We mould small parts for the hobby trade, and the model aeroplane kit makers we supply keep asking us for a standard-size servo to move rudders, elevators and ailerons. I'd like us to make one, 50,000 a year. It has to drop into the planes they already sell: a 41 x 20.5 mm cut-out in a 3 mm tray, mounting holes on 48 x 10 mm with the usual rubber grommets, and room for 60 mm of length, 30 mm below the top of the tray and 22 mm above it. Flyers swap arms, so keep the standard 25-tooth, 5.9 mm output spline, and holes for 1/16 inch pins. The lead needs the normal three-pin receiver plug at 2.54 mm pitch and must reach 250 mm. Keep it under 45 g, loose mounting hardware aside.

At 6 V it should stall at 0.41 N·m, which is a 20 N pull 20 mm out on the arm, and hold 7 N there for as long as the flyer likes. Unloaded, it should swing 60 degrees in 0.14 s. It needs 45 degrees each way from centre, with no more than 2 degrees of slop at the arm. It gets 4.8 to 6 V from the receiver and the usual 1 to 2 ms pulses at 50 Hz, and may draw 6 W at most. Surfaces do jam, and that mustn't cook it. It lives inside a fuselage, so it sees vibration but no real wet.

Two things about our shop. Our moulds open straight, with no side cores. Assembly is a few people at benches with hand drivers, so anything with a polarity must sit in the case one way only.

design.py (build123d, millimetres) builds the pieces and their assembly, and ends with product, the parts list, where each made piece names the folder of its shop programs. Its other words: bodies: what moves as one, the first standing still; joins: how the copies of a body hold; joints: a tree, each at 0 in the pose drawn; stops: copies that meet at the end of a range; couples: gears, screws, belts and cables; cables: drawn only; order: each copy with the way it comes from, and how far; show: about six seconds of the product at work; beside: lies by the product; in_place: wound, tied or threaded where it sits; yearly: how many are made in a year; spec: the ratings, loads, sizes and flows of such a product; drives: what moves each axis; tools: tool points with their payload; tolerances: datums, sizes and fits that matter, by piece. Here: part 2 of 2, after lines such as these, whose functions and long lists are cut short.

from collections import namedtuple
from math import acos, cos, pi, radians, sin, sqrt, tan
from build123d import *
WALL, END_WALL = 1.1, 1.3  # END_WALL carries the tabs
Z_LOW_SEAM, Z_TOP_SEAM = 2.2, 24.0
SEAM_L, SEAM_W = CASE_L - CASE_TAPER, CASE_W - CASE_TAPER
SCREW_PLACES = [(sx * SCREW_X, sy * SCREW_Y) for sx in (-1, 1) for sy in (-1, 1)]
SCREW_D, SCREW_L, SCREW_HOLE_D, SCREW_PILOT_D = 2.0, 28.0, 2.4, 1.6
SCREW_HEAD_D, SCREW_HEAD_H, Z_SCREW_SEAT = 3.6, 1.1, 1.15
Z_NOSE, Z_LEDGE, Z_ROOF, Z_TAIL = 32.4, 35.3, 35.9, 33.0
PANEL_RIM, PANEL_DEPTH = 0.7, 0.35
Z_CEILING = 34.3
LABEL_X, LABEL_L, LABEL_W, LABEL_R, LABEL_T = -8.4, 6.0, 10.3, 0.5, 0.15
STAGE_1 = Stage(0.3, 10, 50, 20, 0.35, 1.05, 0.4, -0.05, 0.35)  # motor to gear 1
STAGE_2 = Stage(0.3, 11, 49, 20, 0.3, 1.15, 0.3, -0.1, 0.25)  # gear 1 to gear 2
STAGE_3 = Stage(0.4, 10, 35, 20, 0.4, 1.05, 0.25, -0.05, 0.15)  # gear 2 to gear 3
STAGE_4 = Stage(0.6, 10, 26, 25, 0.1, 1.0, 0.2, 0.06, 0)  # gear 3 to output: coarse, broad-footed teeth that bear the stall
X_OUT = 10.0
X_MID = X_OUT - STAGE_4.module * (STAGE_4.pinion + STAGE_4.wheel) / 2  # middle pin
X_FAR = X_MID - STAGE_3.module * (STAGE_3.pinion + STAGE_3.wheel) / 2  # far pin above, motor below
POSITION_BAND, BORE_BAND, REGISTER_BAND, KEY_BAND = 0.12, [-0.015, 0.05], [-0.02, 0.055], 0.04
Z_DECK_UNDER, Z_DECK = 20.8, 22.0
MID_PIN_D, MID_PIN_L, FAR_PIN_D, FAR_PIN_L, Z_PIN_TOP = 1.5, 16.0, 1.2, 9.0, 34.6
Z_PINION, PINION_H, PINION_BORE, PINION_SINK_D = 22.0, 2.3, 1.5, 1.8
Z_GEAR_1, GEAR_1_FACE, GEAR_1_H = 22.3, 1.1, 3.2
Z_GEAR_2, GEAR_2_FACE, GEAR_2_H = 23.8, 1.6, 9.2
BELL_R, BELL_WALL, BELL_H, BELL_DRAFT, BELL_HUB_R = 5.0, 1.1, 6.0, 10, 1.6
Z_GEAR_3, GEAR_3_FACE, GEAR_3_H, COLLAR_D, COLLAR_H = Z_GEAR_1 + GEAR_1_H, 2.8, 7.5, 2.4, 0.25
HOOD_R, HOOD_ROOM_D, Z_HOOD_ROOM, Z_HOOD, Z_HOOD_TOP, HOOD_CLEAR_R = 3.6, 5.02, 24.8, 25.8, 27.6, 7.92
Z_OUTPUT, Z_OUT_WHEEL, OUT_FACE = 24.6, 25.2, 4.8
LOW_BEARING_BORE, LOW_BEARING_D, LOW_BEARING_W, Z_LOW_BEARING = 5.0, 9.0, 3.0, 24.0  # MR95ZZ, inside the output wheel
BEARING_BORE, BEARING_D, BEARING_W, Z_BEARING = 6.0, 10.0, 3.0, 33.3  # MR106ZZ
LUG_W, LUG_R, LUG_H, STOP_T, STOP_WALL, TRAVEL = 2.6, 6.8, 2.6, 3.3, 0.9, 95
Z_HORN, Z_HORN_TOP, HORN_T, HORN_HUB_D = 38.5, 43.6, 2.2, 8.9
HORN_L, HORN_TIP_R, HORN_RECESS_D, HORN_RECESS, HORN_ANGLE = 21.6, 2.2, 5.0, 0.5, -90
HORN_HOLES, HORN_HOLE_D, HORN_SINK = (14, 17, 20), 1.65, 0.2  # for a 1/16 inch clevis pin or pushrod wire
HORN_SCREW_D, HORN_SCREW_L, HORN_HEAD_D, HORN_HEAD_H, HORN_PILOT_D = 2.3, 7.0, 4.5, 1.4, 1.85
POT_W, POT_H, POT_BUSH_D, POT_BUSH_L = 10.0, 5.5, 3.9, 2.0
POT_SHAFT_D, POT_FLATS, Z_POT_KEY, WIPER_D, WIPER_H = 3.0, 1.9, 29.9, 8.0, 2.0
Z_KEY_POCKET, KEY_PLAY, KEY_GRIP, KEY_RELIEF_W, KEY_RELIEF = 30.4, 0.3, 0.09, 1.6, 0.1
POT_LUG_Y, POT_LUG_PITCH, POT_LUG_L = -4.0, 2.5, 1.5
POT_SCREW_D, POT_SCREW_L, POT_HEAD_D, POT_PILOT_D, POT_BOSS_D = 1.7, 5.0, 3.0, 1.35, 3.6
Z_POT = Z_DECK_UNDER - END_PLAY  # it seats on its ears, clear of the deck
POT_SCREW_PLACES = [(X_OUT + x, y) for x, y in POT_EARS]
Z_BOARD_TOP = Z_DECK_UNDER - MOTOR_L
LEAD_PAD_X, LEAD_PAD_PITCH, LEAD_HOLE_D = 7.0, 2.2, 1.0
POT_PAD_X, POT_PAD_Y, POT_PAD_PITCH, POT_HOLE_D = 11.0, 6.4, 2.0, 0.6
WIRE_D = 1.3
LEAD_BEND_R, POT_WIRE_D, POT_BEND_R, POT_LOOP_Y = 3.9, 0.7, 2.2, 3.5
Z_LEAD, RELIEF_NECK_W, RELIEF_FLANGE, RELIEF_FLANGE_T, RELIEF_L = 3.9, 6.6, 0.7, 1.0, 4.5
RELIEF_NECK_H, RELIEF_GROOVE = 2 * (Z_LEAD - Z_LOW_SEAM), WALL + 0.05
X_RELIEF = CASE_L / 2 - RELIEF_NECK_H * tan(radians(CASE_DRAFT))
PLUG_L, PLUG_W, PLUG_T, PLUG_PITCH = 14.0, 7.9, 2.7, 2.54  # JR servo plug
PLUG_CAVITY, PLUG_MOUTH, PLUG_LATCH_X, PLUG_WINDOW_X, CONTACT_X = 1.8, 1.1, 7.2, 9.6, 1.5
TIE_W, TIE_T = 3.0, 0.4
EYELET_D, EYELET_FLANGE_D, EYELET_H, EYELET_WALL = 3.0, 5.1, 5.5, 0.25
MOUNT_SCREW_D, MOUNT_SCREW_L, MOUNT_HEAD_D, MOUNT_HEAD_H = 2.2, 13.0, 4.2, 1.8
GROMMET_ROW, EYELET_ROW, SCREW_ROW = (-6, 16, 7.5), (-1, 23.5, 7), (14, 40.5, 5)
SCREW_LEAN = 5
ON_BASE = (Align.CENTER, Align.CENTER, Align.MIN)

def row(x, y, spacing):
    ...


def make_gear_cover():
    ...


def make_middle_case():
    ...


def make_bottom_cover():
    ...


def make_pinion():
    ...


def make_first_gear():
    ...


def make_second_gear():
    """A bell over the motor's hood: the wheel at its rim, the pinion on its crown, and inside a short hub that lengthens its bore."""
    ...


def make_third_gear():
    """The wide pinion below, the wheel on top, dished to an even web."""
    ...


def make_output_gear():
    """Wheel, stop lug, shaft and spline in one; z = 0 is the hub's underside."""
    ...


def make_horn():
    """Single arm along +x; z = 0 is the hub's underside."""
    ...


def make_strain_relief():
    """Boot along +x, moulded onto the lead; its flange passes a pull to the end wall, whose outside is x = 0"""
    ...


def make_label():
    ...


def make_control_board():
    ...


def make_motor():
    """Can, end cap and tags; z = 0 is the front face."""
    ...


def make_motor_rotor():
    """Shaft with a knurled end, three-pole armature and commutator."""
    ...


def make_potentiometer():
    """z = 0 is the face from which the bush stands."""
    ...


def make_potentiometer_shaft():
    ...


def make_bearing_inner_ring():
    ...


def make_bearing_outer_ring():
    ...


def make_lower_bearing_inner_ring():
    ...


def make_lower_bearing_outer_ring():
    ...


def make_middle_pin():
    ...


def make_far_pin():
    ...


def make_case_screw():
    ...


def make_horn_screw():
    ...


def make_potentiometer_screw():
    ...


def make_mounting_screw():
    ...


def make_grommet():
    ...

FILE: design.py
def make_eyelet():
    with BuildPart() as eyelet:
        Cylinder(EYELET_FLANGE_D / 2, 0.6, align=ON_BASE)
        fillet(eyelet.edges().filter_by(GeomType.CIRCLE), 0.25)
        Cylinder(EYELET_D / 2, EYELET_H, align=ON_BASE)
        chamfer(eyelet.edges().group_by(Axis.Z)[-1], 0.15)
        with Locations((0, 0, EYELET_H)):
            Hole(EYELET_D / 2 - EYELET_WALL)
    return eyelet.part


def make_plug_housing():
    """The wires enter at x = 0, the receiver's pins at +x; the latch windows face +z."""
    with BuildPart() as plug:
        Box(PLUG_L, PLUG_W, PLUG_T, align=(Align.MIN, Align.CENTER, Align.CENTER))
        chamfer(plug.edges().filter_by(Axis.X).group_by(Axis.Z)[0], 0.6)
        for y in (-PLUG_PITCH, 0, PLUG_PITCH):
            with Locations((0, y, 0)):
                Box(PLUG_L - 0.8, PLUG_CAVITY, PLUG_CAVITY, align=(Align.MIN, Align.CENTER, Align.CENTER), mode=Mode.SUBTRACT)
                Box(2 * PLUG_L, PLUG_MOUTH, PLUG_MOUTH, mode=Mode.SUBTRACT)
            with Locations((PLUG_WINDOW_X, y, PLUG_T / 2)):  # window
                Box(2.2, 1.6, 1, mode=Mode.SUBTRACT)
            with Locations((PLUG_LATCH_X, y, PLUG_T / 2)), GridLocations(1, 1.3, 1, 2):  # slits beside the latch
                Box(2.8, 0.3, 1, mode=Mode.SUBTRACT)
    return plug.part


def make_plug_contact():
    """Crimp barrel and box socket, in the housing's coordinates."""
    side = PLUG_CAVITY - 0.04
    with BuildPart() as contact:
        with Locations((CONTACT_X, 0, 0)):
            Box(PLUG_L - 0.8 - CONTACT_X, side, side, align=(Align.MIN, Align.CENTER, Align.CENTER))
            Cylinder(WIRE_D / 2 + 0.02, 5, rotation=(0, 90, 0), mode=Mode.SUBTRACT)
        with Locations((PLUG_L, 0, 0)):
            Box(12, 0.7, 0.7, mode=Mode.SUBTRACT)  # for a 0.64 mm square pin
        with Locations((PLUG_WINDOW_X - 0.2, 0, side / 2)):  # the shoulder that the latch holds
            Box(1.7, 1.4, 0.25, align=ON_BASE)
    return contact.part


def make_twist_tie():
    wide, high = 3 * WIRE_D + 0.4, 6 * WIRE_D + 0.4
    with BuildPart() as tie:
        with BuildSketch(Plane.YZ):
            RectangleRounded(wide + 2 * TIE_T, high + 2 * TIE_T, 0.7 + TIE_T)
            RectangleRounded(wide, high, 0.7, mode=Mode.SUBTRACT)
        extrude(amount=TIE_W / 2, both=True)
        with BuildSketch(Plane.XZ.offset(-wide / 2 - TIE_T / 2)):
            with Locations((0, -high / 4)):
                Rectangle(TIE_W * 0.7, 2 * TIE_T)
        extrude(amount=-4)
    return tie.part


# ---- The lead, as it is packed: in a hank behind the case ----
HANK = Rot(0, 0, -42)
TIE_AT = HANK * Pos(-9.6, 73.5, 5.2)
PLUG_AT = HANK * Pos(9.2, 48.2, 6.3) * Rot(0, 9, 0) * Rot(68, 0, 0)
UPRIGHT, LEANING, FACING, UPSIDE_DOWN = (0, 0, 1), (0, -0.6, 0.8), (0, -0.9, 0.4), (0, 0, -1)
HANK_RUN = [  # the ribbon's middle, and the way across it from brown to yellow
    ((19, 25, 3.4), (-0.7, -0.4, 0.6)), ((10.5, 39, 2.3), UPRIGHT), ((1, 55, 2.2), UPRIGHT), ((-9, 64, 2.2), UPRIGHT),
    ((-18.5, 65.5, 2), LEANING), ((-23.6, 70.5, 3.8), LEANING), ((-18.5, 75, 5.6), LEANING), ((-9.6, 72.2, 3.2), UPRIGHT),
    ((-2, 70, 2.2), UPRIGHT), ((3.5, 75, 2.2), UPRIGHT), ((-2, 79.5, 2.2), UPRIGHT), ((-9.6, 74.6, 3.2), UPRIGHT),
    ((-16, 78.5, 2), LEANING), ((-21.5, 83, 3), FACING), ((-24, 87, 7), FACING), ((-20.5, 86, 10.6), FACING),
    ((-14.5, 80, 9.2), LEANING), ((-9.6, 74.8, 7.2), UPRIGHT), ((-2, 75, 5.8), UPRIGHT), ((5, 77, 6.5), (0, -0.8, 0.6)),
    ((10.5, 73, 7), (-0.8, 0, -0.6)), ((6, 68.5, 6.5), UPSIDE_DOWN), ((-2, 72.5, 6), UPSIDE_DOWN), ((-9.6, 73.5, 7.2), UPSIDE_DOWN),
    ((-18.5, 80.5, 7.4), UPSIDE_DOWN), ((-23.2, 77, 10.4), UPSIDE_DOWN), ((-18.5, 72.5, 10.2), UPSIDE_DOWN), ((-9.6, 72.2, 7.2), UPSIDE_DOWN),
    ((-3.5, 69.5, 7), (-0.3, -0.5, -0.8)), ((-1.5, 63, 7), (-1, 0, 0)), ((-1, 55, 7.2), (-0.6, 0, 0.8)), ((3.5, 49, 7.2), (0, 0.4, 0.9)),
]


def lead_wire(lane):
    """One wire of the ribbon, from its pad through the strain relief and the hank to its contact: -1 brown, 0 red, 1 yellow."""
    y, x_in, x_out = lane * WIRE_D, X_RELIEF - RELIEF_GROOVE - RELIEF_FLANGE_T, X_RELIEF + RELIEF_L
    inside = [((LEAD_PAD_X, lane * LEAD_PAD_PITCH, Z_BOARD_TOP), (0, 0, 1)), ((LEAD_PAD_X + LEAD_BEND_R, lane * 1.8, Z_BOARD_TOP + LEAD_BEND_R), (1, 0, 0)),
              ((x_in - LEAD_BEND_R * sin(pi / 4), y, Z_LEAD + LEAD_BEND_R * (1 - cos(pi / 4))), (1, 0, -1)),
              ((x_in, y, Z_LEAD), (1, 0, 0)), ((x_out, y, Z_LEAD), (1, 0, 0))]
    in_plug = [(PLUG_AT * Pos(x, lane * PLUG_PITCH, 0)).position for x in (0, 3.5)]
    middle = [Vector(x_out, 0, Z_LEAD), *((HANK * Pos(*at)).position for at, _ in HANK_RUN), PLUG_AT.position]
    outside = []
    for before, here, after, (_, across) in zip(middle, middle[1:], middle[2:], HANK_RUN):
        way = ((here - before).normalized() + (after - here).normalized()).normalized()
        across = (HANK * Pos(*across)).position
        outside.append((here + (across - way * across.dot(way)).normalized() * y, way))
    outside += [(at, (in_plug[1] - in_plug[0]).normalized()) for at in in_plug]
    return [["case", list(at), list(way)] for at, way in inside + outside]


def potentiometer_wire(lane):
    """From a lug to its pad, with a loop that lets the board be soldered outside the case."""
    z_lug = Z_POT - POT_H - POT_LUG_L
    x_lug, x_pad, r = X_OUT + lane * POT_LUG_PITCH, POT_PAD_X + lane * POT_PAD_PITCH, POT_BEND_R
    z_out, z_back = z_lug - 0.2, z_lug - 0.2 - 2 * r
    run = [((x_lug, POT_LUG_Y, z_lug), (0, 0, -1)), ((x_lug, POT_LUG_Y + r, z_lug - r), (0, 1, 0)),
           ((x_lug, POT_LOOP_Y, z_out), (0, 1, 0)), ((x_lug, POT_LOOP_Y + r, z_out - r), (0, 0, -1)), ((x_lug, POT_LOOP_Y, z_back), (0, -1, 0)),
           ((x_pad, r - POT_PAD_Y, z_back), (0, -1, 0)), ((x_pad, -POT_PAD_Y, z_back - r), (0, 0, -1)), ((x_pad, -POT_PAD_Y, Z_BOARD_TOP), (0, 0, -1))]
    return [["case", list(at), list(way)] for at, way in run]


if __name__ == "__main__":
    case_screw, contact, grommet, eyelet, mounting_screw = make_case_screw(), make_plug_contact(), make_grommet(), make_eyelet(), make_mounting_screw()
    pot_screw, z_horn_screw = make_potentiometer_screw(), Z_HORN_TOP - HORN_RECESS
    assembly = Compound(children=[
        Location() * make_middle_case(),  # Middle case-1
        Location() * make_gear_cover(),  # Gear cover-1
        Location() * make_bottom_cover(),  # Bottom cover-1
        *[Location((x, y, Z_SCREW_SEAT), (180, 0, 0)) * case_screw for x, y in SCREW_PLACES],  # Case screw
        Location((LABEL_X, 0, Z_ROOF - PANEL_DEPTH)) * make_label(),  # Label-1
        Location((X_FAR, 0, Z_DECK_UNDER)) * make_motor(),  # Motor-1
        Location((X_FAR, 0, Z_DECK_UNDER)) * make_motor_rotor(),  # Motor rotor-1
        Location((X_FAR, 0, Z_PINION)) * make_pinion(),  # Pinion-1
        Location((X_MID, 0, Z_PIN_TOP - MID_PIN_L)) * make_middle_pin(),  # Middle pin-1
        Location((X_FAR, 0, Z_PIN_TOP - FAR_PIN_L)) * make_far_pin(),  # Far pin-1
        Location((X_MID, 0, Z_GEAR_1)) * make_first_gear(),  # First gear-1
        Location((X_FAR, 0, Z_GEAR_2)) * make_second_gear(),  # Second gear-1
        Location((X_MID, 0, Z_GEAR_3)) * make_third_gear(),  # Third gear-1
        Location((X_OUT, 0, Z_OUTPUT)) * make_output_gear(),  # Output gear-1
        Location((X_OUT, 0, Z_BEARING)) * make_bearing_inner_ring(),  # Bearing inner ring-1
        Location((X_OUT, 0, Z_BEARING)) * make_bearing_outer_ring(),  # Bearing outer ring-1
        Location((X_OUT, 0, Z_LOW_BEARING)) * make_lower_bearing_inner_ring(),  # Lower bearing inner ring-1
        Location((X_OUT, 0, Z_LOW_BEARING)) * make_lower_bearing_outer_ring(),  # Lower bearing outer ring-1
        Location((X_OUT, 0, Z_HORN), (0, 0, HORN_ANGLE)) * make_horn(),  # Horn-1
        Location((X_OUT, 0, z_horn_screw)) * make_horn_screw(),  # Horn screw-1
        Location((X_OUT, 0, Z_POT)) * make_potentiometer(),  # Potentiometer-1
        Location((X_OUT, 0, Z_POT)) * make_potentiometer_shaft(),  # Potentiometer shaft-1
        *[Location((x, y, Z_POT - POT_H), (180, 0, 0)) * pot_screw for x, y in POT_SCREW_PLACES],  # Potentiometer screw
        Location((0, 0, Z_BOARD_TOP), (180, 0, 0)) * make_control_board(),  # Control board-1
        Location((X_RELIEF, 0, Z_LEAD)) * make_strain_relief(),  # Strain relief-1
        PLUG_AT * make_plug_housing(),  # Plug housing-1
        *[PLUG_AT * Pos(0, lane * PLUG_PITCH, 0) * contact for lane in (-1, 0, 1)],  # Plug contact
        TIE_AT * make_twist_tie(),  # Twist tie-1
        *[Location((x, y, 0)) * grommet for x, y in row(*GROMMET_ROW)],  # Grommet
        *[Location((x, y, 0)) * eyelet for x, y in row(*EYELET_ROW)],  # Eyelet
        *[Location((x, y, MOUNT_HEAD_D / 2), (SCREW_LEAN - 90, 0, 0)) * mounting_screw for x, y in row(*SCREW_ROW)],  # Mounting screw
    ])

CASE_FINISH, GEAR_FINISH = "#2d2d2d plastic", "#f2f0ea plastic"
MOTOR = "brushed DC motor 15 x 17 mm, 6 V, 14500 rpm, 3.2 mN m and 0.92 A at stall, knurled shaft, locating hole"
POT = "servo potentiometer 10 mm, 5k linear, 220 deg, flatted shaft, two mounting ears"
BEARING, LOW_BEARING = "ball bearing MR106ZZ 6 x 10 x 3", "ball bearing MR95ZZ 5 x 9 x 3"
PLUG = "JR servo plug, 3 crimp sockets, 2.54 mm pitch, 3 A"


def forming_thread(diameter, pitch, length):
    return [{"male": True, "d": diameter, "pitch": -pitch, "from": [0, 0, 0], "to": [0, 0, -length]}]


def hinge(name, x, z, **more):
    return {"name": name, "type": "hinge", "on": "case", "moves": name, "at": [x, 0, z], "axis": [0, 0, 1], **more}


def mesh(follows, drive, stage, pinion, wheel):
    return {"follows": follows, "drive": drive, "ratio": -stage.wheel / stage.pinion, "between": [pinion, wheel]}


def put(copies, way, travel):
    return {"put": copies, "from": way, "travel": travel}


ABOVE, BELOW = [0, 0, 1], [0, 0, -1]
FOUR = range(1, 5)
PUSHROD = [X_OUT, -HORN_HOLES[-1], Z_HORN_TOP - HORN_T / 2]
HARDWARE = [f"{name}-{k}" for name in ("Grommet", "Eyelet", "Mounting screw") for k in FOUR]

product = {
    "name": "Standard digital RC servo",
    "yearly": 50000,
    "pieces": {
        "Middle case": {"folder": "middle_case", "material": "ABS", "finish": CASE_FINISH},
        "Gear cover": {"folder": "gear_cover", "material": "ABS", "finish": CASE_FINISH},
        "Bottom cover": {"folder": "bottom_cover", "material": "ABS", "finish": CASE_FINISH},
        "Label": {"folder": "label", "material": "PET", "finish": "#e8803a plastic"},
        "Pinion": {"folder": "pinion", "material": "brass C360", "finish": "brass"},
        "First gear": {"folder": "first_gear", "material": "PA6", "finish": GEAR_FINISH},
        "Second gear": {"folder": "second_gear", "material": "acetal (POM)", "finish": GEAR_FINISH},
        "Third gear": {"folder": "third_gear", "material": "PA6-GF30", "finish": GEAR_FINISH},
        "Output gear": {"folder": "output_gear", "material": "PEEK", "finish": "#c4b08c plastic"},  # unfilled, in its natural colour
        "Horn": {"folder": "horn", "material": "PA6", "finish": "#dcdcda plastic"},
        "Strain relief": {"folder": "strain_relief", "material": "TPU", "finish": "black rubber"},
        "Control board": {"folder": "control_board", "material": "FR4", "finish": "green"},
        "Motor": {"bought": MOTOR, "material": "steel", "finish": "zinc steel", "grams": 10},
        "Motor rotor": {"bought": MOTOR, "material": "steel", "finish": "copper", "grams": 4},
        "Potentiometer": {"bought": POT, "material": "PBT-GF30", "finish": "#23422f plastic", "grams": 1.2},
        "Potentiometer shaft": {"bought": POT, "material": "brass", "finish": "nickel", "grams": 0.6},
        "Bearing inner ring": {"bought": BEARING, "material": "steel", "finish": "steel", "grams": 0.25},
        "Bearing outer ring": {"bought": BEARING, "material": "steel", "finish": "steel", "grams": 0.45},
        "Lower bearing inner ring": {"bought": LOW_BEARING, "material": "steel", "finish": "steel", "grams": 0.2},
        "Lower bearing outer ring": {"bought": LOW_BEARING, "material": "steel", "finish": "steel", "grams": 0.4},
        "Middle pin": {"bought": "hardened and ground pin 1.5 x 16", "material": "bearing steel 100Cr6", "finish": "steel", "grams": 0.22},
        "Far pin": {"bought": "hardened and ground pin 1.2 x 9", "material": "bearing steel 100Cr6", "finish": "steel", "grams": 0.08},
        "Case screw": {"bought": "thread-forming pan head screw 2 x 28", "material": "steel", "finish": "nickel", "grams": 0.7,
                       "threads": forming_thread(SCREW_D, 0.6, SCREW_L)},
        "Potentiometer screw": {"bought": "thread-forming pan head screw 1.7 x 5", "material": "steel", "finish": "nickel", "grams": 0.12,
                                "threads": forming_thread(POT_SCREW_D, 0.5, POT_SCREW_L)},
        "Horn screw": {"bought": "thread-forming pan head screw 2.3 x 7", "material": "steel", "finish": "blackened steel", "grams": 0.3,
                       "threads": forming_thread(HORN_SCREW_D, 0.9, HORN_SCREW_L)},
        "Plug housing": {"bought": PLUG, "material": "PA6", "finish": "black plastic", "grams": 0.2},
        "Plug contact": {"bought": PLUG, "material": "phosphor bronze", "finish": "gold", "grams": 0.08},
        "Twist tie": {"bought": "plastic-covered wire twist tie 3 x 50", "material": "PVC", "finish": "black plastic", "grams": 0.1},
        "Grommet": {"bought": "round servo grommet 6.5 x 5.4", "material": "rubber", "finish": "black rubber", "grams": 0.12},
        "Eyelet": {"bought": "servo eyelet 3 x 5.5", "material": "brass", "finish": "brass", "grams": 0.13},
        "Mounting screw": {"bought": "TAPPING 2.2x13", "finish": "nickel"},
    },
    "bodies": {
        "case": ["Middle case-1"],
        # The inner ring is a slip fit and follows the shaft by friction alone
        "output": ["Output gear-1", "Horn-1", "Horn screw-1", "Bearing inner ring-1", "Lower bearing outer ring-1", "Potentiometer shaft-1"],
        "third gear": ["Third gear-1"],
        "second gear": ["Second gear-1"],
        "first gear": ["First gear-1"],
        "rotor": ["Motor rotor-1", "Pinion-1"],
    },
    "joins": [
        ["Pinion-1", "Motor rotor-1", "press"],
        ["Middle pin-1", "Middle case-1", "press"],
        ["Far pin-1", "Middle case-1", "press"],
        ["Motor-1", "Middle case-1", "glue"],
        ["Control board-1", "Motor-1", "solder"],
        ["Bearing outer ring-1", "Gear cover-1", "press"],  # light; the seat's shoulder and the output gear shut the bearing in
        ["Lower bearing outer ring-1", "Output gear-1", "press"],
        ["Label-1", "Gear cover-1", "glue"],
    ],
    "joints": [
        hinge("output", X_OUT, Z_BEARING, range=[-TRAVEL, TRAVEL]),  # between the hard stops; the controller keeps within 90
        hinge("third gear", X_MID, Z_GEAR_3),
        hinge("second gear", X_FAR, Z_HOOD_TOP),
        hinge("first gear", X_MID, Z_GEAR_1),
        hinge("rotor", X_FAR, Z_DECK_UNDER),
    ],
    "stops": [{"joint": "output", "at": end, "between": ["Output gear-1", "Gear cover-1"]} for end in (-TRAVEL, TRAVEL)],
    "couples": [
        mesh("third gear", "output", STAGE_4, "Third gear-1", "Output gear-1"),
        mesh("second gear", "third gear", STAGE_3, "Second gear-1", "Third gear-1"),
        mesh("first gear", "second gear", STAGE_2, "First gear-1", "Second gear-1"),
        mesh("rotor", "first gear", STAGE_1, "Pinion-1", "First gear-1"),
    ],
    # 3.2 mN m x 203 x 0.65 = 0.42 N m at stall, less what bridge and shunt take; a third of it for good. 14500 rpm / 203 = 0.14 s for 60 degrees.
    "drives": [{"joint": "output", "by": ["Motor-1", "Motor rotor-1"], "rated": 0.14, "peak": 0.41, "speed": 430, "brake": False}],
    "tools": [{"on": "Horn-1", "at": PUSHROD, "payload_kg": 0.7}],
    # Rails: 4.8 to 6 V from the receiver, 0.92 A at stall, by the red and brown wires (22 AWG) and the 3 A plug to J1;
    #   3.3 V, 5 mA, from the regulator U2 for the controller U1 and the potentiometer.
    # Command: pulses of 1 to 2 ms at 50 Hz, by the yellow wire to J1 and U1's capture input, timed by the resonator Y1.
    # Motor: MOSFET bridge Q1 to Q4 (4 A); its two tags are soldered into the board at M1, and its current returns through the shunt R12 to U1's converter.
    # Potentiometer: three 30 AWG wires to the pads of RV1; the wiper goes to U1's converter.
    # There is no brake, fan, fuse or stop button. U1 is to hold the draw to 1 A at all times, reversals included,
    #   to cut the current back to the rated 0.3 A (0.6 W in the motor) after 2 s above it,
    #   and to let the motor go when the pulses stop; its firmware is not part of this design.
    "cables": [
        *[{"d": WIRE_D, "finish": colour, "through": lead_wire(lane)}
          for lane, colour in ((-1, "#7a4028 plastic"), (0, "#f04e1e plastic"), (1, "#ffc400 plastic"))],
        *[{"d": POT_WIRE_D, "finish": colour, "through": potentiometer_wire(lane)}
          for lane, colour in ((-1, "black plastic"), (0, "blue plastic"), (1, "red plastic"))],
    ],
    "order": [
        {"put": ["Middle case-1"]},
        put(["Potentiometer-1", "Potentiometer shaft-1"], BELOW, 30),
        put(["Potentiometer screw-1", "Potentiometer screw-2"], BELOW, 20),
        {"group": "motor", "steps": [{"put": ["Motor-1", "Motor rotor-1"]}, put(["Pinion-1"], ABOVE, 5)]},
        put(["@motor"], BELOW, 25),
        # The lead, with its strain relief moulded on and its plug crimped on, is soldered to the board before that goes in
        put(["Control board-1"], BELOW, 5),
        put(["Strain relief-1"], BELOW, 8),
        put(["Middle pin-1", "Far pin-1"], ABOVE, 12),
        put(["First gear-1"], ABOVE, 14),
        put(["Second gear-1"], ABOVE, 12),
        {"group": "output", "steps": [{"put": ["Output gear-1"]}, put(["Lower bearing outer ring-1", "Lower bearing inner ring-1"], BELOW, 5)]},
        put(["@output"], ABOVE, 12),
        put(["Third gear-1"], ABOVE, 18),  # teeth and pins are then greased
        {"group": "cover", "steps": [{"put": ["Gear cover-1"]}, put(["Bearing outer ring-1", "Bearing inner ring-1"], BELOW, 14)]},
        put(["@cover"], ABOVE, 20),
        put(["Bottom cover-1"], BELOW, 5),
        put([f"Case screw-{k}" for k in FOUR], BELOW, 32),
        put(["Horn-1"], ABOVE, 5),
        put(["Horn screw-1"], ABOVE, 9),
        put(["Label-1"], ABOVE, 5),
        {"put": ["Plug housing-1", "Plug contact-1", "Plug contact-2", "Plug contact-3"], "from": ABOVE, "travel": 10},
        {"put": ["Twist tie-1"], "in_place": "wound"},
        put(HARDWARE, ABOVE, 45),
    ],
    "show": [
        {"move": {"output": 45}, "seconds": 0.8},
        {"move": {"output": -45}, "seconds": 1.2},
        {"move": {"output": 90}, "seconds": 1.4},
        {"move": {"output": -90}, "seconds": 1.8},
        {"move": {"output": 0}, "seconds": 0.8},
    ],
    "beside": HARDWARE,
    "tolerances": {  # every mesh has a gear on the middle pin, so all centres are held from its socket; the running bores are sized by their core pins
        "Middle case": {"datums": [[X_OUT, SEAM_W / 2 - WALL / 2, Z_TOP_SEAM], [X_MID, 0, Z_DECK_UNDER]],
                        "features": [{"at": [X_OUT + LOW_BEARING_BORE / 2, 0, Z_LOW_BEARING + 1], "position": POSITION_BAND},
                                     {"at": [X_FAR, 0, Z_HOOD_TOP - 1], "position": POSITION_BAND},
                                     {"at": [X_FAR - HOOD_ROOM_D / 2, 0, Z_DECK_UNDER + 0.5], "position": POSITION_BAND, "size": REGISTER_BAND}]},
        "Gear cover": {"datums": [[X_OUT, SEAM_W / 2 - WALL / 2, Z_TOP_SEAM], [X_MID, 0, Z_CEILING]],
                       "features": [{"at": [X_OUT + BEARING_D / 2, 0, Z_BEARING + 2], "position": POSITION_BAND},
                                    {"at": [X_FAR, 0, Z_CEILING], "position": POSITION_BAND}]},
        "First gear": {"features": [{"at": [0, 0, GEAR_1_H / 2], "size": BORE_BAND}]},
        "Second gear": {"features": [{"at": [0, 0, BELL_H], "size": BORE_BAND}]},
        "Third gear": {"features": [{"at": [0, 0, GEAR_3_H / 2], "size": BORE_BAND}]},
        "Output gear": {"features": [{"at": [side * (POT_FLATS - KEY_GRIP) / 2, KEY_RELIEF_W / 2 + 0.2, Z_POT_KEY - Z_OUTPUT - 1], "place": KEY_BAND}
                                     for side in (-1, 1)]},
        "Pinion": {"features": [{"at": [0, 0, PINION_H / 2], "size": [0, 0.04]}]},  # half of what the shaft's knurl stands proud
    },
    "spec": {
        "grams": 37,
        "loads": [{"joint": "output", "newton_metres": 0.41},
                  {"on": "Horn-1", "newtons": 20, "way": [1, 0, 0], "at": PUSHROD}],
        "volts": 6,
        "watts": 6,
        "mates": [["Gear cover-1", "holes 48 x 10"]],
    },
}
